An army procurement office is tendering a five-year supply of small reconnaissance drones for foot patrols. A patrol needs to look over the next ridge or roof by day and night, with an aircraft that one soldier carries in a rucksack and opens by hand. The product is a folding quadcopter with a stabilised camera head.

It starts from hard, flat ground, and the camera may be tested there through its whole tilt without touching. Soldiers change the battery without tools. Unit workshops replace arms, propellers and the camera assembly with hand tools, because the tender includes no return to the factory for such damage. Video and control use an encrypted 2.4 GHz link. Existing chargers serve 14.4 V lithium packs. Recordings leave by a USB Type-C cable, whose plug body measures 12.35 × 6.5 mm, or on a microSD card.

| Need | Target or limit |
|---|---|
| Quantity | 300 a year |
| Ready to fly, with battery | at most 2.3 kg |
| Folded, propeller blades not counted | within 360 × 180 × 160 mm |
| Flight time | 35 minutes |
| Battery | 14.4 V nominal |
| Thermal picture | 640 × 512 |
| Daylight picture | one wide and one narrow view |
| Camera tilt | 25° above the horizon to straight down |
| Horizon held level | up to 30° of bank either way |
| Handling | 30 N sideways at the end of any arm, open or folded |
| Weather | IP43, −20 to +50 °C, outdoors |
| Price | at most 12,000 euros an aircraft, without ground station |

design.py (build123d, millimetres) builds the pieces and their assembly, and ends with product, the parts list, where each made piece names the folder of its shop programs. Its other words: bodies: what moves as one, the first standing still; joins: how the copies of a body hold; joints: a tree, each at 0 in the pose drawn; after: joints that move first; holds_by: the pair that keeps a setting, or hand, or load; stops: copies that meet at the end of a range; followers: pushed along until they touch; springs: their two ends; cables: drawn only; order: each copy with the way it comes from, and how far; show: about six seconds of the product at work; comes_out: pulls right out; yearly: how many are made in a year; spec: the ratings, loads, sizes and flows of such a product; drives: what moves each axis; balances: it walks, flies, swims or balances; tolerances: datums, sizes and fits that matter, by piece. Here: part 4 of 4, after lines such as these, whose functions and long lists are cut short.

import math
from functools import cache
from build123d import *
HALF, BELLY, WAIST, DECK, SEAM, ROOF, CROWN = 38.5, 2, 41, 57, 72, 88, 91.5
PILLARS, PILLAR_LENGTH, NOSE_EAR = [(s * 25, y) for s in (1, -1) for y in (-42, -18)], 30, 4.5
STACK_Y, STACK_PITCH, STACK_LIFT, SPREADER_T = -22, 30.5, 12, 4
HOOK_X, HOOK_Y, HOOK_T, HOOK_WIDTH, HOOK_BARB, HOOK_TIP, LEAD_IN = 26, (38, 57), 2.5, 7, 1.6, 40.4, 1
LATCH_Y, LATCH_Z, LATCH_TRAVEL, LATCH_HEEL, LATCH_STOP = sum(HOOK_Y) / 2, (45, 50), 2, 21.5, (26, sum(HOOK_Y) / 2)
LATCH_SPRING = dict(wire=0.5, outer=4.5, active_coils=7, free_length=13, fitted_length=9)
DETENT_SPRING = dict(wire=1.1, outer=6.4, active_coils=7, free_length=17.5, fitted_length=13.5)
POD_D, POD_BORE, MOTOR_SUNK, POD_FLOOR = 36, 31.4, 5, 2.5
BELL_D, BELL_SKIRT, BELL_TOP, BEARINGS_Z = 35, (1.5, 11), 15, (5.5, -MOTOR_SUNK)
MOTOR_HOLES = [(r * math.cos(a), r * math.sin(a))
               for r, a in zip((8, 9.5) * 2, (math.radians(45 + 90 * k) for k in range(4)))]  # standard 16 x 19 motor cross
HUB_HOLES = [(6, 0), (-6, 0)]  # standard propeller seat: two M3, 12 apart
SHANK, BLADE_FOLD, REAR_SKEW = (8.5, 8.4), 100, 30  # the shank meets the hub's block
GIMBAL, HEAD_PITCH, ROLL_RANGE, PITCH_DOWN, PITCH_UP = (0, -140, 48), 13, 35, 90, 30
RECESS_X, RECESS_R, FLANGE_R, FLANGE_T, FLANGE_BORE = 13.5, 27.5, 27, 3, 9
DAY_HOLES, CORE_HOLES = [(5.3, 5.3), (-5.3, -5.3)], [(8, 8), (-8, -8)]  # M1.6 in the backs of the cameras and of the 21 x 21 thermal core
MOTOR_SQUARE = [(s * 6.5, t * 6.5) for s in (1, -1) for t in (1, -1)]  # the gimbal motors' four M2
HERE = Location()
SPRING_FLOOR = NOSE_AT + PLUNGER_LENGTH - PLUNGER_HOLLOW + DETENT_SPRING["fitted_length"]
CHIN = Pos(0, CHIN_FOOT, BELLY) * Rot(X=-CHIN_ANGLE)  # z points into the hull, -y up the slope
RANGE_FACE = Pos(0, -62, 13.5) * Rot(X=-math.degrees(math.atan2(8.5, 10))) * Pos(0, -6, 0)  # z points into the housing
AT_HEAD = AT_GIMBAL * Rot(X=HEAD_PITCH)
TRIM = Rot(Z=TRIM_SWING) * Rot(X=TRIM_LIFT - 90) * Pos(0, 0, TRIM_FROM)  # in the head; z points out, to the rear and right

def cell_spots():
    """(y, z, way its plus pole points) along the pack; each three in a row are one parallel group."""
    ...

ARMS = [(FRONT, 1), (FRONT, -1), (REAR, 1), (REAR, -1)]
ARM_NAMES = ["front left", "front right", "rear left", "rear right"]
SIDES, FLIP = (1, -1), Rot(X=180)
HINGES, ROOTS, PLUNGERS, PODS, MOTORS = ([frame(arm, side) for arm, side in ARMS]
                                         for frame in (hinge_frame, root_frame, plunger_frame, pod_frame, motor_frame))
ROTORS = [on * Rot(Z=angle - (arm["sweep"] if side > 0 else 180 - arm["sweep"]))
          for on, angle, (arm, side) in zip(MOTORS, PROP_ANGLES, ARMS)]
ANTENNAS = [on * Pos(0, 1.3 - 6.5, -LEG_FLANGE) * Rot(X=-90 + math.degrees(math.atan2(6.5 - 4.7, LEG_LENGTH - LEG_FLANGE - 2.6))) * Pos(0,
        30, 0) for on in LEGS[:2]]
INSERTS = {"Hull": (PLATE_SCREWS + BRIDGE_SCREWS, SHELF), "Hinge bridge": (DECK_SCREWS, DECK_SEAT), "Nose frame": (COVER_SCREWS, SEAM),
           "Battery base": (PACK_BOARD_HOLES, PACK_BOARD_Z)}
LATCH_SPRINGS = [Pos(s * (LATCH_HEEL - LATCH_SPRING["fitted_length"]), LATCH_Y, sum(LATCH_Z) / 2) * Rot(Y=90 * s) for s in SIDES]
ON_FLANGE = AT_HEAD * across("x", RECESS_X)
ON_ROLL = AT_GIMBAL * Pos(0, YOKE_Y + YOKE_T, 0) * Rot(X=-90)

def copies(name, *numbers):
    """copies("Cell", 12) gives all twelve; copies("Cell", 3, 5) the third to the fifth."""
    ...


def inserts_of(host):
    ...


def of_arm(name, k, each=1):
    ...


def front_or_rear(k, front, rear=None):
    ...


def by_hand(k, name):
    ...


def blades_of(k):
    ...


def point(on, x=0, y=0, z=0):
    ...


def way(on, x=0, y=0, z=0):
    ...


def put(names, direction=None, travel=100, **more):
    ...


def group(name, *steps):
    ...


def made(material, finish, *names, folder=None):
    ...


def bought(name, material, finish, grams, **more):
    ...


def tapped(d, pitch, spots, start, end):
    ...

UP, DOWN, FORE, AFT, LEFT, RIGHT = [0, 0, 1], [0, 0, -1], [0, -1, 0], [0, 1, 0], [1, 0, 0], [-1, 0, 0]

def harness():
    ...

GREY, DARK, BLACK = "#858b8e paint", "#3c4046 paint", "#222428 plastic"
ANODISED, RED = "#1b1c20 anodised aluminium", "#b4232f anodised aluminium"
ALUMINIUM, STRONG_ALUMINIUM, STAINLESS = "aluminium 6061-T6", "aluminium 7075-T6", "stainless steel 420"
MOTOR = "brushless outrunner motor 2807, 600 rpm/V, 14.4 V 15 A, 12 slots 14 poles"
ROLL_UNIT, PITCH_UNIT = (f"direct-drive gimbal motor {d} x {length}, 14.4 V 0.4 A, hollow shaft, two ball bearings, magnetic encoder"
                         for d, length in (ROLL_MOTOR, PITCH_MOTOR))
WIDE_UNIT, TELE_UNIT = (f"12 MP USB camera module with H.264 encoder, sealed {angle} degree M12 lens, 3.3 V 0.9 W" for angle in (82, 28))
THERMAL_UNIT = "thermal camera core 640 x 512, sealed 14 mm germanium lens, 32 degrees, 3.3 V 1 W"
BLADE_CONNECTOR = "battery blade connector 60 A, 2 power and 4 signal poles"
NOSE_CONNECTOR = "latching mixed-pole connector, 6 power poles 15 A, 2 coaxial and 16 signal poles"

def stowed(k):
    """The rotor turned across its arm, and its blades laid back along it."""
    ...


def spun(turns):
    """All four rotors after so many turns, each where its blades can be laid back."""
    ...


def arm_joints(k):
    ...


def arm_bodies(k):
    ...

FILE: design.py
def arm_joins(k):
    root_copy, tube = front_or_rear(k, "root"), front_or_rear(k, "tube")
    # the bushes are reamed again once pressed in, and from root to grommet the wires lie in a braided sleeve
    # of a motor's plug only the lower half is soldered; the upper half is on the wires and pulls off
    return [[tube, root_copy, "glue"], [f"Root bushing-{k + 1}", root_copy, "glue"], [tube, front_or_rear(k, "pod"), "glue"],
            *[[b, root_copy, "press"] for b in of_arm("Hinge bush", k, 2)],
            *[[pin, seat, "glue"] for pin, seat in zip(of_arm("Clocking pin", k, 2), (root_copy, front_or_rear(k, "pod")))],
            *[[b, f"Motor stator-{k + 1}", "press"] for b in of_arm("Bearing outer ring", k, 2)],
            [f"Bearing inner ring-{2 * k + 1}", by_hand(k, "motor bell"), "press"],
            [f"Arm grommet-{k + 1}", "Nose cover-1" if k < 2 else "Hinge bridge-1", "snap"],
            [f"Motor plug-{k + 1}", "Power board-1", "solder"], *([[f"Antenna-{k + 1}", f"Front leg-{k + 1}", "glue"]] if k < 2 else [])]


def arm_groups(k):
    name, up, down, out = ARM_NAMES[k], way(MOTORS[k], z=1), way(MOTORS[k], z=-1), way(HINGES[k], x=1)
    bearings = list(zip(of_arm("Bearing outer ring", k, 2), of_arm("Bearing inner ring", k, 2)))
    leg_copy = front_or_rear(k, "leg", "foot")
    leg_group = [group(f"{name} leg", put(leg_copy), put(f"Antenna-{k + 1}", way(ANTENNAS[k], y=-1), 60))] if k < 2 else []
    # a motor is bought whole, with its bearings and clip in place
    # its bell is pressed in while a tube anvil backs the upper inner ring through the stator's open bore
    # the lower bearing then slides over the shaft and is pressed by its outer ring, with a split plate behind the stator's flange
    return [group(f"{name} motor", put(f"Motor stator-{k + 1}"), put(list(bearings[0]), up, 10), put(by_hand(k, "motor bell"), up, 25),
                  put(list(bearings[1]), down, 10), put(f"Shaft clip-{k + 1}", way(ROTORS[k], x=-1), 25)),
            *leg_group,
            group(f"{name} arm", put(front_or_rear(k, "root")), put(f"Root bushing-{k + 1}", way(ROOTS[k], y=1), 10),
                  *[put(b, way(HINGES[k], z=s), 10) for b, s in zip(of_arm("Hinge bush", k, 2), SIDES)],
                  put(front_or_rear(k, "tube"), out, 30), put(front_or_rear(k, "pod"), out, 30),
                  put(of_arm("Clocking pin", k, 2), way(ROOTS[k], y=1), 10), put(f"@{name} motor", up, 20),
                  put(of_arm("Motor screw", k, 4), down, 25), put(f"@{name} leg" if k < 2 else leg_copy, down, 20),
                  put(of_arm("Leg screw", k, 3), down, 10)),
            group(f"{name} propeller", put(by_hand(k, "hub")),
                  *[put(parts, up, 15)
                    for parts in (of_arm("Blade washer", k, 2), blades_of(k), of_arm("Wave washer", k, 2), of_arm("Blade screw", k, 2))])]


def hinge_steps(k):
    out = way(PLUNGERS[k], z=-1)
    return [put(f"Detent spring-{k + 1}", out, 50), put(f"Detent plunger-{k + 1}", out, 40), put(f"@{ARM_NAMES[k]} arm", out, 40),
            put(f"Hinge pin-{k + 1}", way(HINGES[k], z=-1), 40), put(f"Hinge clip-{k + 1}", way(HINGES[k], x=1), 15)]


def propeller_steps(k):
    up = way(MOTORS[k], z=1)
    return [put(f"@{ARM_NAMES[k]} propeller", up, 20), put(of_arm("Hub screw", k, 2), up, 20)]


HEAD_FORE, HEAD_AFT = way(AT_HEAD, y=-1), way(AT_HEAD, y=1)
HEAD_COPIES = ["Pitch motor rotor-1", "Shaft bushing-2", *copies("Lead bushing", 4), "Forward range sensor-1", "Pitch flange-1",
               "Pitch stop pin-1", "Camera carrier-1", "Wide camera-1", "Tele camera-1", "Thermal camera-1", "Wide lens-1", "Tele lens-1",
               "Thermal lens-1", "Illuminator-1", "Head board-1", "Head front-1", "Head rear-1", "Wide bezel-1", "Tele bezel-1",
               "Thermal bezel-1", "Thermal seal-1", *copies("Lens seal", 2), *copies("Pitch rotor screw", 4), *copies("Flange screw", 2),
               "Trim weight-1", "Trim screw-1",
               *copies("Camera screw", 6), *copies("Head board spacer", 2), *copies("Head board screw", 2), *copies("Head screw", 3)]
BUS_WELDS = [("Bus plate-1", 1, 6), ("Bus plate-2", 7, 12), ("Bus plate-3", 4, 9), ("End bus plate-1", 1, 3), ("End bus plate-2", 10, 12)]
SCREWS = {"Deck screw": "ISO10642 M2x6", "Pitch rotor screw": "ISO10642 M2x6", "Cover screw": "ISO4762 M2x8",
          "Flange screw": "ISO4762 M2x6", "Camera screw": "ISO4762 M1.6x6",
          **dict.fromkeys(("Plate screw", "Bridge screw", "Roll stator screw", "Roll rotor screw", "Pitch stator screw",
                           "Pitch cover screw", "Pack board screw"), "ISO7045 M2x6"), "Head board screw": "ISO7045 M2x10",
          "Power board screw": "ISO7380 M2.5x8", "Stack screw": "ISO7380 M3x10", "Motor screw": "ISO7380 M3x6",
          "Pillar screw": "ISO7380 M3x6", "Hub screw": "ISO7380 M3x14", "Nose frame screw": "ISO7380 M3x14",
          "Horn screw": "ISO4762 M3x20", "Horn bolt": "ISO7380 M3x20",
          **dict.fromkeys(("Radio screw", "Blower screw", "Beam screw", "Window screw"), "TAPPING 2.2x6.5"),
          **dict.fromkeys(("Range screw", "Latch stop screw", "Leg screw", "Socket screw", "Trim screw"), "TAPPING 2.2x9.5"),
          **dict.fromkeys(("Cap screw", "Head screw"), "TAPPING 2.2x13")}
# Liquid thread lock would craze the hull and the cameras, so their screws have a patch
LOCKS = {**{name: ", thread lock" for name, size in SCREWS.items() if size.startswith("ISO")},
         **dict.fromkeys(("Plate screw", "Bridge screw", "Camera screw"), ", nylon locking patch")}

product = {
    "name": "Folding reconnaissance quadcopter drone with camera gimbal",
    "yearly": 300,
    "pieces": {
        **made("PC-ABS", GREY, "Hull"),
        **made("PA12", GREY, "Hinge bridge", "Nose frame", "Nose cover", "Deck"),
        **made("PA12", DARK, "Battery case", "Battery base", "Left latch", "Right latch"),
        **made("PA12", BLACK, "Left grille", "Right grille", "Wire clip", "Range housing", "Front pod", "Rear pod", "Front leg",
               "Rear foot"),
        **made("PA12", BLACK, "Gimbal frame", "Gimbal beam", "Gimbal cap", "Pitch cover", "Head front", "Head rear"),
        **made(ALUMINIUM, ANODISED, "Camera carrier", "Wide bezel", "Tele bezel", "Thermal bezel"),
        **made(STRONG_ALUMINIUM, ANODISED, "Dark hub", folder="prop_hub"),
        **made(STRONG_ALUMINIUM, RED, "Red hub", folder="prop_hub"),
        **made(STRONG_ALUMINIUM, ANODISED, "Front root", "Rear root", "Pitch flange"),
        **made("aluminium 5052-H32", ANODISED, "Yoke"),
        **made("aluminium 5052-H32", "aluminium", "Chassis plate"),
        **made("aluminium 1050-H14", "aluminium", "Heat sink"),
        **made("brass C360", "brass", "Trim weight"),
        **made(STAINLESS, "stainless steel", "Hinge pin"),
        **made("stainless steel 304", "stainless steel", "Air screen"),
        **made("stainless spring steel 301", "stainless steel", "Detent spring", "Latch spring"),
        **made("steel DC01", "steel", "Bus plate", "End bus plate"),
        **made("acetal (POM)", "black plastic", "Hinge bush", "Detent plunger"),
        **made("card", "#5f8f78 plastic", "Cell insulator"),  # fish paper
        **made("PA6-GF30", "#15161a plastic", "CCW blade", "CW blade"),
        **made("silicone", "black rubber", "Port plug"),
        **made("foam", "black foam", "Deck gasket", "Battery seal", "Latch seal"),  # closed-cell silicone foam
        **made("acrylic", "#0d0e12 plastic", "Belly window", "Chin window"),
        **made("acrylic", "clear", "Camera window"),
        **made("FR4", "green plastic", "Power board", "Flight controller", "Pack board", "Gimbal board", "Head board"),
        **{name: {"bought": size + LOCKS.get(name, ""), "finish": "stainless steel"} for name, size in SCREWS.items()},
        "Insert": {"bought": "INSERT M2x4"},
        "Horn insert": {"bought": "INSERT M3x4"},
        "Stack nut": {"bought": "CLINCH M3"},
        "Board nut": {"bought": "CLINCH M2.5"},
        "Blade washer": {"bought": "NYLON M5"},
        "Wave washer": bought("light wave spring washer 5.3 x 10, free height 1.8, 15 N/mm", "stainless spring steel 301",
                              "stainless steel", 0.06),
        "Hinge clip": {"bought": "DIN6799 3.2", "finish": "stainless steel"},
        "Shaft clip": {"bought": "DIN6799 3.2", "finish": "stainless steel"},
        "Bearing outer ring": {"bought": "BEARING 684"},
        "Bearing inner ring": {"bought": "BEARING 684"},
        "Hinge dowel": {"bought": "ISO2338 3x10", "finish": "stainless steel"},
        "Clocking pin": {"bought": "ISO2338 2x6", "finish": "stainless steel"},
        "Roll stop pin": {"bought": "ISO2338 3x12", "finish": "stainless steel"},
        "Pitch stop pin": {"bought": "ISO2338 4x20", "finish": "blackened steel"},
        "Cell": bought("lithium-ion cell 18650, 3.6 V 3.5 Ah, 10 A and 15 A for seconds, sleeved nickel-plated steel can", "steel DC01",
                       "steel", 48),
        "Cell ring": bought("self-adhesive fish paper ring for the plus pole of an 18650 cell", "card", "#5f8f78 plastic", 0.06),
        "Cell thermistor": bought("film thermistor 10k NTC", "PET", "#c8781e plastic", 0.05),
        "Blade screw": bought("wide-head screw M3 x 6, head 10, A2-70, with locking patch", "stainless steel 304", "stainless steel", 1.1,
                              threads=[{"male": True, "d": 3, "pitch": 0.5, "from": [0, 0, 0], "to": [0, 0, -6]}]),
        "Clip screw": bought("countersunk thread-forming screw for plastics 2 x 8", "stainless steel 304", "stainless steel", 0.15,
                             threads=[{"male": True, "d": 2, "pitch": -0.8, "from": [0, 0, -1.3], "to": [0, 0, -8]}]),
        "Stack post": bought("hexagon standoff M3 x 12, male and female", ALUMINIUM, "aluminium", 0.7,
                             threads=[{"male": True, "d": 3, "pitch": 0.5, "from": [0, 0, 0], "to": [0, 0, -8]},
                                      *tapped(3, 0.5, [(0, 0)], STACK_LIFT, STACK_LIFT - 7)]),
        "Pillar": bought("hexagon standoff M3 x 30, female", ALUMINIUM, "aluminium", 1.5,
                         threads=[*tapped(3, 0.5, [(0, 0)], 0, 8), *tapped(3, 0.5, [(0, 0)], PILLAR_LENGTH, PILLAR_LENGTH - 8)]),
        "Board spacer": bought("spacer 2.7 x 5 x 3", "PA6", "white plastic", 0.05),
        "Head board spacer": bought("spacer 2.2 x 4 x 5", "PA6", "white plastic", 0.1),
        "Board grommet": bought("anti-vibration grommet M3", "silicone", "blue rubber", 0.1),
        "Arm grommet": bought("oval cable grommet 5 x 7.5 with wiping lip", "silicone", "black rubber", 0.1),
        "Nose grommet": bought("oval cable grommet 5 x 7.5", "silicone", "black rubber", 0.1),
        "Blower grommet": bought("membrane grommet 6", "silicone", "black rubber", 0.1),
        "Blanking plug": bought("blanking plug 6.4", "silicone", "grey rubber", 0.2),
        "Root bushing": bought("oval cable bushing 6 x 8", "silicone", "black rubber", 0.02),
        "Shaft bushing": bought("cable bushing 9", "silicone", "black rubber", 0.05),
        "Lead bushing": bought("cable bushing 6", "silicone", "black rubber", 0.03),
        "Damper": bought("hollow ball damper 10 x 17, 30 Shore A, for 100 g, 1.3 N/mm", "silicone", "#c9c6bd rubber", 0.6),
        "Radio pad": bought("self-adhesive thermal gap pad, 6 W/mK", "silicone", "grey rubber", 4),
        "Heat pipe": bought("flat heat pipe 4 x 2 x 70, 10 W", "copper", "copper", 2.2),
        "Gap pad": bought("self-adhesive thermal gap pad, 6 W/mK", "silicone", "grey rubber", 4.2),
        "Front tube": bought("carbon fibre tube 10 x 8 x 162, cross-drilled 2 at both ends", "carbon fibre", "#26282c plastic", 7),
        "Rear tube": bought("carbon fibre tube 10 x 8 x 157, cross-drilled 2 at both ends", "carbon fibre", "#26282c plastic", 7),
        "Motor stator": bought(MOTOR, "steel", "copper", 33, threads=tapped(3, 0.5, MOTOR_HOLES, -MOTOR_SUNK, -1.5)),
        "Dark motor bell": bought(MOTOR, "steel", ANODISED, 23, threads=tapped(3, 0.5, HUB_HOLES, BELL_TOP, 10.5)),
        "Red motor bell": bought(MOTOR, "steel", RED, 23, threads=tapped(3, 0.5, HUB_HOLES, BELL_TOP, 10.5)),
        "Roll motor stator": bought(ROLL_UNIT, ALUMINIUM, ANODISED, 20, threads=tapped(2, 0.4, MOTOR_SQUARE, 0, 4.6)),
        "Roll motor rotor": bought(ROLL_UNIT, ALUMINIUM, ANODISED, 12, threads=tapped(2, 0.4, MOTOR_SQUARE, 0, 3.8)),
        "Pitch motor stator": bought(PITCH_UNIT, ALUMINIUM, "#3a3c42 paint", 30, threads=tapped(2, 0.4, MOTOR_SQUARE, 0, 4.6)),
        "Pitch motor rotor": bought(PITCH_UNIT, ALUMINIUM, "#3a3c42 paint", 18, threads=tapped(2, 0.4, MOTOR_SQUARE, 0, 4.6)),
        "Wide camera": bought(WIDE_UNIT, "PC", "black plastic", 5.7, threads=tapped(1.6, 0.35, DAY_HOLES, 0, 3)),
        "Tele camera": bought(TELE_UNIT, "PC", "black plastic", 8.7, threads=tapped(1.6, 0.35, DAY_HOLES, 0, 3)),
        "Thermal camera": bought(THERMAL_UNIT, ALUMINIUM, "black paint", 28, threads=tapped(1.6, 0.35, CORE_HOLES, 0, 3)),
        "Wide lens": bought(WIDE_UNIT, "glass", "#26243f plastic", 0.3),
        "Tele lens": bought(TELE_UNIT, "glass", "#14151f plastic", 0.3),
        "Thermal lens": bought(THERMAL_UNIT, "glass", "chrome", 2),
        "Illuminator": bought("near-infrared laser illuminator module 3.3 V 0.3 W", "brass C360", "#7f9fe0 paint", 3),
        "Lens seal": bought("flat seal 13.4 x 16.8 x 1", "silicone", "black rubber", 0.1),
        "Thermal seal": bought("flat seal 24.4 x 28.5 x 1", "silicone", "black rubber", 0.2),
        "Mission computer": bought("mission computer module with heat spreader, 5 V 6 W", ALUMINIUM, "aluminium", 32),
        "Radio": bought("encrypted radio module 2.4 GHz, 5 V 4 W, two antenna sockets", ALUMINIUM, "aluminium", 26),
        "Antenna": bought("dipole antenna 2.4 GHz on a strip", "FR4", "black plastic", 1),
        "GNSS receiver": bought("GNSS receiver with patch antenna, 5 V 0.2 W", "ceramic", "#c9b48f plastic", 9),
        "Compass": bought("potted three-axis magnetometer module 5 V 0.01 W", "PC", "black plastic", 0.5),
        "Forward range sensor": bought("sealed time-of-flight range sensor 3.3 V 0.1 W", "PC", "#0d0e12 plastic", 0.4),
        "Chin range sensor": bought("time-of-flight range sensor 5 V 0.1 W", "PC", "black plastic", 1),
        "Downward camera": bought("optical flow camera module 5 V 0.2 W", "PC", "black plastic", 3),
        "Downward rangefinder": bought("laser rangefinder module 5 V 0.2 W", "PC", "black plastic", 3),
        "Blower": bought("sealed blower fan 35 x 35 x 10, 5 V 1 W, 1 l/s, 90 Pa", "PBT-GF30", "black plastic", 10),
        "Port module": bought("USB-C and microSD port module", "PC", "black plastic", 4),
        "Power button": bought("sealed latching push button M7, 24 V 0.1 A", "PC", "black plastic", 1,
                               threads=[{"male": True, "d": 7, "pitch": 0.75, "from": [0, 0, 0], "to": [0, 0, -8.5]}]),
        "Button nut": bought("panel nut M7 x 0.75", "brass C360", "nickel", 0.5, threads=tapped(7, 0.75, [(0, 0)], 0, 2)),
        "Battery plug": bought(BLADE_CONNECTOR + ", plug", "PA6-GF30", "black plastic", 7),
        "Battery socket": bought(BLADE_CONNECTOR + ", shrouded socket", "PA6-GF30", "black plastic", 4),
        "Nose plug": bought(NOSE_CONNECTOR + ", plug", "PA6", "black plastic", 5),
        "Nose socket": bought(NOSE_CONNECTOR + ", socket", "PA6", "black plastic", 6),
        "Motor plug": bought("keyed three-pole connector 15 A, mated pair", "PA6", "yellow plastic", 1.5),
    },
    "bodies": {
        "frame": ["Hull-1"],
        **{name: parts for k in range(4) for name, parts in arm_bodies(k).items()},
        "yoke": ["Yoke-1", "Shaft bushing-1", "Roll motor rotor-1", "Pitch motor stator-1", "Pitch cover-1",
                 *copies("Roll rotor screw", 4), *copies("Pitch stator screw", 4), *copies("Pitch cover screw", 2)],
        "head": HEAD_COPIES,
        "left latch": ["Left latch-1"],
        "right latch": ["Right latch-1"],
        "battery": ["Battery case-1", "Battery base-1", "Pack board-1", "Battery socket-1", *copies("Cell", 12), *copies("Bus plate", 3),
                    *copies("Cell ring", 12), *copies("Cell insulator", 2),
                    *copies("End bus plate", 2), *copies("Pack board screw", 2), "Cell thermistor-1", *inserts_of("Battery base")],
    },
    "joins": [
        *[join for k in range(4) for join in arm_joins(k)],
        *[[name, f"{host}-1", "press"] for host in INSERTS for name in inserts_of(host)],  # set with heat, by their knurls
        *[[name, "Chassis plate-1", "press"] for name in (*copies("Stack nut", 4), *copies("Board nut", 6))],
        *[[name, "Chassis plate-1", "glue"] for name in (*copies("Heat sink", 2), "Heat pipe-1")],  # with heat-conducting epoxy
        *[[name, "Chassis plate-1", "glue"] for name in copies("Gap pad", 2)], ["Radio pad-1", "Radio-1", "glue"],
        *[[name, "Nose frame-1", "press"] for name in (*copies("Hinge dowel", 2), *copies("Horn insert", 2))],
        *[[name, "Nose cover-1", "press"] for name in copies("Horn insert", 3, 4)],
        *[[name, part, "snap"] for k, name in enumerate(copies("Damper", 4)) for part in (f"Gimbal beam-{k // 2 + 1}", "Nose frame-1")],
        ["Nose plug-1", "Nose socket-1", "snap"],
        ["Port plug-1", "Hull-1", "press"], *[[name, "Nose cover-1", "press"] for name in copies("Blanking plug", 2)],
        ["Nose grommet-1", "Nose frame-1", "snap"], ["Blower grommet-1", "Chassis plate-1", "snap"],
        *[[name, "Deck-1", "glue"] for name in ("Battery seal-1", *copies("Latch seal", 2))], ["Cell thermistor-1", "Cell-12", "glue"],
        ["Forward range sensor-1", "Head front-1", "glue"],
        ["Air screen-1", "Left grille-1", "glue"], ["Air screen-2", "Right grille-1", "glue"],
        *[[name, "Hull-1", "glue"]
          for name in ("Left grille-1", "Right grille-1", "Belly window-1", "Camera window-1", "Downward camera-1",
                       "Downward rangefinder-1", "Port module-1")],
        # each camera is bought with its lens in place
        *[[f"{name} lens-1", f"{name} camera-1", "glue"] for name in ("Wide", "Tele", "Thermal")],
        ["Chin range sensor-1", "Range housing-1", "glue"], ["Chin window-1", "Range housing-1", "glue"],
        ["GNSS receiver-1", "Nose cover-1", "glue"], ["Compass-1", "Nose cover-1", "glue"],
        ["Battery plug-1", "Power board-1", "solder"], ["Battery socket-1", "Pack board-1", "solder"],
        ["Battery case-1", "Battery base-1", "glue"],
        *[[plate, name, "weld"] for plate, first, last in BUS_WELDS for name in copies("Cell", first, last)],
        *[[name, "Battery base-1", "glue"] for name in copies("Cell", 12)[1::2]],
        *[[f"Cell ring-{k}", f"Cell-{k}", "glue"] for k in range(1, 13)],
        ["Cell insulator-1", "Bus plate-1", "glue"], ["Cell insulator-2", "Bus plate-3", "glue"],
        *[[name, "Gimbal frame-1", "glue"] for name in copies("Roll stop pin", 2)], ["Pitch stop pin-1", "Pitch flange-1", "press"],
        ["Shaft bushing-1", "Yoke-1", "glue"],
        ["Shaft bushing-2", "Pitch flange-1", "glue"], *[[name, "Camera carrier-1", "glue"] for name in copies("Lead bushing", 4)],
        ["Illuminator-1", "Camera carrier-1", "glue"],
        *[[f"{name} bezel-1", part, "glue"]
          for name, seal in (("Wide", "Lens seal-1"), ("Tele", "Lens seal-2"), ("Thermal", "Thermal seal-1"))
          for part in ("Head front-1", seal)],
    ],
    "joints": [
        *[joint for k in range(4) for joint in arm_joints(k)],
        {"name": "gimbal roll", "type": "hinge", "on": "frame", "moves": "yoke", "at": point(ON_ROLL), "axis": AFT,
         "range": [-ROLL_RANGE, ROLL_RANGE]},
        {"name": "gimbal pitch", "type": "hinge", "on": "yoke", "moves": "head", "at": point(ON_FLANGE, z=FLANGE_T + 5), "axis": LEFT,
         "range": [-PITCH_UP - HEAD_PITCH, PITCH_DOWN - HEAD_PITCH]},
        *[{"name": f"{name} latch", "type": "slide", "on": "frame", "moves": f"{name} latch",
           "at": point(HERE, s * HOOK_X, LATCH_Y, sum(LATCH_Z) / 2), "axis": [-s, 0, 0], "range": [0, LATCH_TRAVEL]}
          for name, s in (("left", 1), ("right", -1))],
        # both latches hold the battery, each by two hooks of its own
        {"name": "battery", "type": "slide", "on": "frame", "moves": "battery", "at": point(HERE, 0, LATCH_Y, DECK), "axis": UP,
         "range": [0, 25], "comes_out": True, "holds_by": ["Left latch-1", "Battery base-1"],
         "after": {"left latch": LATCH_TRAVEL, "right latch": LATCH_TRAVEL}},
    ],
    "stops": [
        *[{"joint": f"{ARM_NAMES[k]} fold", "at": end,
           "between": [front_or_rear(k, "root"), "Hinge bridge-1" if k > 1 else "Nose frame-1" if end else "Nose cover-1"]}
          for k in range(4) for end in (0, ARMS[k][0]["fold"])],
        *[{"joint": f"{ARM_NAMES[k]} blade {j + 1}", "at": s * BLADE_FOLD, "between": [blades_of(k)[j], by_hand(k, "hub")]}
          for k in range(4) for j in (0, 1) for s in SIDES],
        *[{"joint": f"{name.lower()} latch", "at": end, "between": [f"{name} latch-1", "Deck-1" if end else f"Latch stop screw-{k + 1}"]}
          for k, name in enumerate(("Left", "Right")) for end in (0, LATCH_TRAVEL)],
        {"joint": "battery", "at": 0, "between": ["Battery base-1", "Deck-1"]},
    ],
    "followers": [{"joint": f"{name} detent", "between": [f"Detent plunger-{k + 1}", front_or_rear(k, "root")], "toward": -1}
                  for k, name in enumerate(ARM_NAMES)],
    "springs": [
        *[{"copy": f"Detent spring-{k + 1}", "from": ["frame", point(on, z=SPRING_FLOOR)],
           "to": [f"{ARM_NAMES[k]} plunger", point(on, z=SPRING_FLOOR - DETENT_SPRING["fitted_length"])]} for k, on in enumerate(PLUNGERS)],
        *[{"copy": f"Latch spring-{k + 1}", "from": ["frame", point(on)],
           "to": [f"{name} latch", point(on, z=LATCH_SPRING["fitted_length"])]}
          for k, (name, on) in enumerate(zip(("left", "right"), LATCH_SPRINGS))],
    ],

    "drives": [
        *[{"joint": f"{name} rotor", "by": [f"Motor stator-{k + 1}", by_hand(k, "motor bell")], "rated": 0.15, "peak": 0.23,
           "speed": 7200 * 6} for k, name in enumerate(ARM_NAMES)],
        *[{"joint": f"gimbal {name.lower()}", "by": [f"{name} motor stator-1", f"{name} motor rotor-1"], "rated": 0.04, "peak": 0.08,
           "speed": 100} for name in ("Roll", "Pitch")],
    ],
    "balances": True,
    "tolerances": {"together": [["Nose frame", "Nose cover"]]},  # the front lugs are reamed in line, on their dowels
    # Rails and leads
    #   14.4 V, 16 A in hover, 44 A for seconds: twelve cells, 4S3P -> bus plates -> pack board -> socket -> blades on the power board
    #   the pack board has a 50 A fuse, cut-off MOSFETs, a tap on each cell group and a thermistor on the last cell
    #   a link between two signal blades wakes the pack and keeps it on; out of the aircraft its socket is dead
    #   rotor motors, 10 A at full thrust, 15 A peak: a bridge on the power board -> keyed plug -> three 20 AWG wires; no encoder or brake
    #   all that runs into the nose passes one plug: front motors, antennas, gimbal, GNSS receiver and compass
    #   5 V, 3 A: converter on the power board -> computer, radio, flight controller
    #   the power button switches the 5 V, and without it no bridge is driven
    #   computer -> blower, downward camera, port module, radio (two coaxial leads to the antennas in the legs), video from the gimbal
    #   flight controller -> GNSS receiver and compass, chin and downward range sensors, the bridges' four throttle lines
    #   14.4 V, 1 A, switched with the 5 V and fused -> gimbal board -> roll and pitch motors with their encoders
    #   5 V, 0.8 A from the gimbal board -> head board -> 3.3 V for the cameras, the forward range sensor and the illuminator
    #   a lead of several cores is drawn as one; its contacts are pushed into the plug once it is threaded
    "cables": harness(),
    "order": [
        *[step for k in range(4) for step in arm_groups(k)],
        group("head front", put("Head front-1"), put(["Wide bezel-1", "Tele bezel-1", "Thermal bezel-1"], HEAD_FORE, 20),
              put([*copies("Lens seal", 2), "Thermal seal-1", "Forward range sensor-1"], HEAD_FORE, 20)),
        group("cameras", put("Camera carrier-1"), put(copies("Lead bushing", 4), HEAD_AFT, 10),
              *[put([f"{name} camera-1", f"{name} lens-1"], HEAD_FORE, 20) for name in ("Wide", "Tele", "Thermal")],
              put("Illuminator-1", HEAD_FORE, 20), put(copies("Camera screw", 6), HEAD_AFT, 20),
              *[put(parts, HEAD_AFT, 30) for parts in (copies("Head board spacer", 2), "Head board-1", copies("Head board screw", 2))]),
        group("head rear", put("Head rear-1"),
              put("Trim weight-1", path=[[12 * v for v in way(AT_HEAD * TRIM, z=-1)], [50 * v for v in HEAD_FORE]]),
              put("Trim screw-1", way(AT_HEAD * TRIM, z=-1), 50)),
        group("head", put("Pitch flange-1"), put("Shaft bushing-2", RIGHT, 10), put("Pitch stop pin-1", LEFT, 20),
              put(["Pitch motor rotor-1", "Pitch motor stator-1"], LEFT, 30), put(copies("Pitch rotor screw", 4), RIGHT, 20),
              put("@cameras", RIGHT, 20), put(copies("Flange screw", 2), LEFT, 30), put("@head front", HEAD_FORE, 50),
              put("@head rear", HEAD_AFT, 50), put(copies("Head screw", 3), HEAD_AFT, 50)),
        group("yoke", put("Yoke-1"), put("Shaft bushing-1", LEFT, 10), put(["Roll motor rotor-1", "Roll motor stator-1"], AFT, 20),
              put(copies("Roll rotor screw", 4), FORE, 20), put("@head", RIGHT, 80), put(copies("Pitch stator screw", 4), LEFT, 20),
              put("Pitch cover-1", LEFT, 30), put(copies("Pitch cover screw", 2), LEFT, 20)),
        group("gimbal", put("Gimbal frame-1"), put(copies("Roll stop pin", 2), FORE, 30), put("Gimbal beam-1", LEFT, 20),
              put("Gimbal beam-2", RIGHT, 20), put(copies("Beam screw", 2), LEFT, 20), put(copies("Beam screw", 3, 4), RIGHT, 20),
              put(copies("Damper", 4), DOWN, 30), put("@yoke", FORE, 90),
              *[put(parts, AFT, 30)
                for parts in (copies("Roll stator screw", 4), "Gimbal board-1", "Gimbal cap-1", copies("Cap screw", 4))]),
        group("nose cover", put("Nose cover-1"), put(["GNSS receiver-1", "Compass-1", *copies("Horn insert", 3, 4)], DOWN, 40),
              put("Arm grommet-1", LEFT, 40), put("Arm grommet-2", RIGHT, 40)),
        group("range sensor", put("Range housing-1"), put("Chin range sensor-1", way(RANGE_FACE, z=-1), 15),
              put("Chin window-1", way(RANGE_FACE, z=-1), 15), put(copies("Window screw", 2), way(RANGE_FACE, z=-1), 15)),
        group("chassis", put("Chassis plate-1"), put([*copies("Stack nut", 4), *copies("Board nut", 6)], DOWN, 10),
              put("Blower grommet-1", UP, 10), put([*copies("Heat sink", 2), "Heat pipe-1"], DOWN, 20),
              put(copies("Pillar", 4), UP, 20), put(copies("Pillar screw", 4), DOWN, 20)),
        group("bridge", put("Hinge bridge-1"), put(inserts_of("Hinge bridge"), UP, 20), put("Arm grommet-3", LEFT, 40),
              put("Arm grommet-4", RIGHT, 40), *hinge_steps(2), *hinge_steps(3)),
        group("deck", put("Deck-1"), put(["Deck gasket-1", "Battery seal-1"], UP, 20), put("Latch seal-1", LEFT, 10),
              put("Latch seal-2", RIGHT, 10)),
        group("nose", put("Nose frame-1"), put([*inserts_of("Nose frame"), *copies("Horn insert", 2), *copies("Hinge dowel", 2)], UP, 20),
              put("Nose grommet-1", FORE, 20), put("@gimbal", UP), put("@nose cover", UP),
              put([*copies("Cover screw", 2), *copies("Horn screw", 2)], UP, 30), put(copies("Horn bolt", 2), DOWN, 30),
              *hinge_steps(0), *hinge_steps(1)),
        group("power board", put("Power board-1"), put(["Battery plug-1", *copies("Motor plug", 4)], UP, 20)),
        group("flight controller", put("Flight controller-1"), put(copies("Board grommet", 4), UP, 20)),
        *[group(f"cell {k}", put(f"Cell-{k}"), put(f"Cell ring-{k}", [plus, 0, 0], 10),
                *([put("Cell thermistor-1", DOWN, 10)] if k == 12 else [])) for k, (_, _, plus) in enumerate(cell_spots(), 1)],
        group("pack board", put("Pack board-1"), put("Battery socket-1", DOWN, 20)),
        group("battery", put("Battery base-1"), put(inserts_of("Battery base"), UP, 20), put("@pack board", UP, 30),
              put(copies("Pack board screw", 2), UP, 30),
              *[put(f"@cell {k}", UP, 30) for k in (12, *range(2, 12, 2), *range(1, 12, 2))],
              put(copies("Bus plate", 2), LEFT, 20), put(["Bus plate-3", *copies("End bus plate", 2)], RIGHT, 20),
              put("Cell insulator-1", LEFT, 10), put("Cell insulator-2", RIGHT, 10),
              put("Battery case-1", [0, -0.5, 0.866], 60)),
        put("Hull-1"), put(inserts_of("Hull"), UP), put(["Belly window-1", "Camera window-1"], DOWN, 20),
        put("@range sensor", way(CHIN, z=-1), 30), put(copies("Range screw", 2), DOWN, 30),
        put("Left grille-1", LEFT, 40), put(["Right grille-1", "Port plug-1", "Power button-1"], RIGHT, 40),
        put("Air screen-1", LEFT, 30), put("Air screen-2", RIGHT, 30),
        put("Button nut-1", path=[[7, 0, 0], [0, 0, 80]]),
        put("Wire clip-1", path=[[-12, 0, 8], [0, 0, 80]]), put("Wire clip-2", path=[[12, 0, 8], [0, 0, 80]]),
        put(copies("Clip screw", 2), LEFT, 20), put(copies("Clip screw", 3, 4), RIGHT, 20),
        put("Port module-1", path=[[0.5, 0, 0], [0, 0, 80]]),
        put(["Blower-1", "Downward camera-1", "Downward rangefinder-1", "Radio-1", "Nose socket-1"], UP),
        put([*copies("Blower screw", 2), *copies("Radio screw", 4), *copies("Socket screw", 2), "Radio pad-1"], UP),
        # The nose's socket brings its loom, which is pressed into the clips and plugged into the radio while the hull is still empty.
        # Its other plugs go on with their boards. The nose is held over the deck while its plug is pushed home.
        # the bridge's two flanks are bedded in silicone
        *[put(parts, UP) for parts in ("@chassis", copies("Plate screw", 4), [*copies("Gap pad", 2), *copies("Board spacer", 6)],
                                       "@power board", copies("Power board screw", 6), "Mission computer-1", copies("Stack post", 4),
                                       "@flight controller", copies("Stack screw", 4), "@bridge", copies("Bridge screw", 2), "@deck",
                                       copies("Deck screw", 4), "Nose plug-1", "@nose", copies("Nose frame screw", 4),
                                       copies("Blanking plug", 2))],
        put("Latch spring-1", LEFT, 40), put("Latch spring-2", RIGHT, 40), put("Left latch-1", LEFT, 40), put("Right latch-1", RIGHT, 40),
        put(copies("Latch stop screw", 2), UP, 20),
        *[step for k in range(4) for step in propeller_steps(k)],
        put("@battery", UP, 40, aside={"Left latch-1": [-LATCH_TRAVEL, 0, 0], "Right latch-1": [LATCH_TRAVEL, 0, 0]}),
    ],
    "show": [
        {"move": {**spun(3), "gimbal pitch": -PITCH_UP - HEAD_PITCH}, "seconds": 1, "steady": True},
        {"move": {**spun(7), "gimbal pitch": 45, "gimbal roll": 30}, "seconds": 1.3, "steady": True},
        {"move": {**spun(10), "gimbal pitch": 0, "gimbal roll": -30}, "seconds": 1.1, "steady": True},
        {"move": {**spun(11), "gimbal roll": 0}, "seconds": 0.6},
        {"move": {name: angle for k in range(4) for name, angle in stowed(k).items() if "blade" in name}, "seconds": 0.6},
        *[{"move": {f"{ARM_NAMES[k]} fold": ARMS[k][0]["fold"] for k in pair}, "seconds": 0.9} for pair in ((2, 3), (0, 1))],
    ],
    "spec": {"grams": 1880, "size": [None, None, 124], "volts": 14.4, "watts": 230, "run_hours": 0.58, "ip": 43, "celsius": [-20, 50],
             "use": "outdoor"},
}
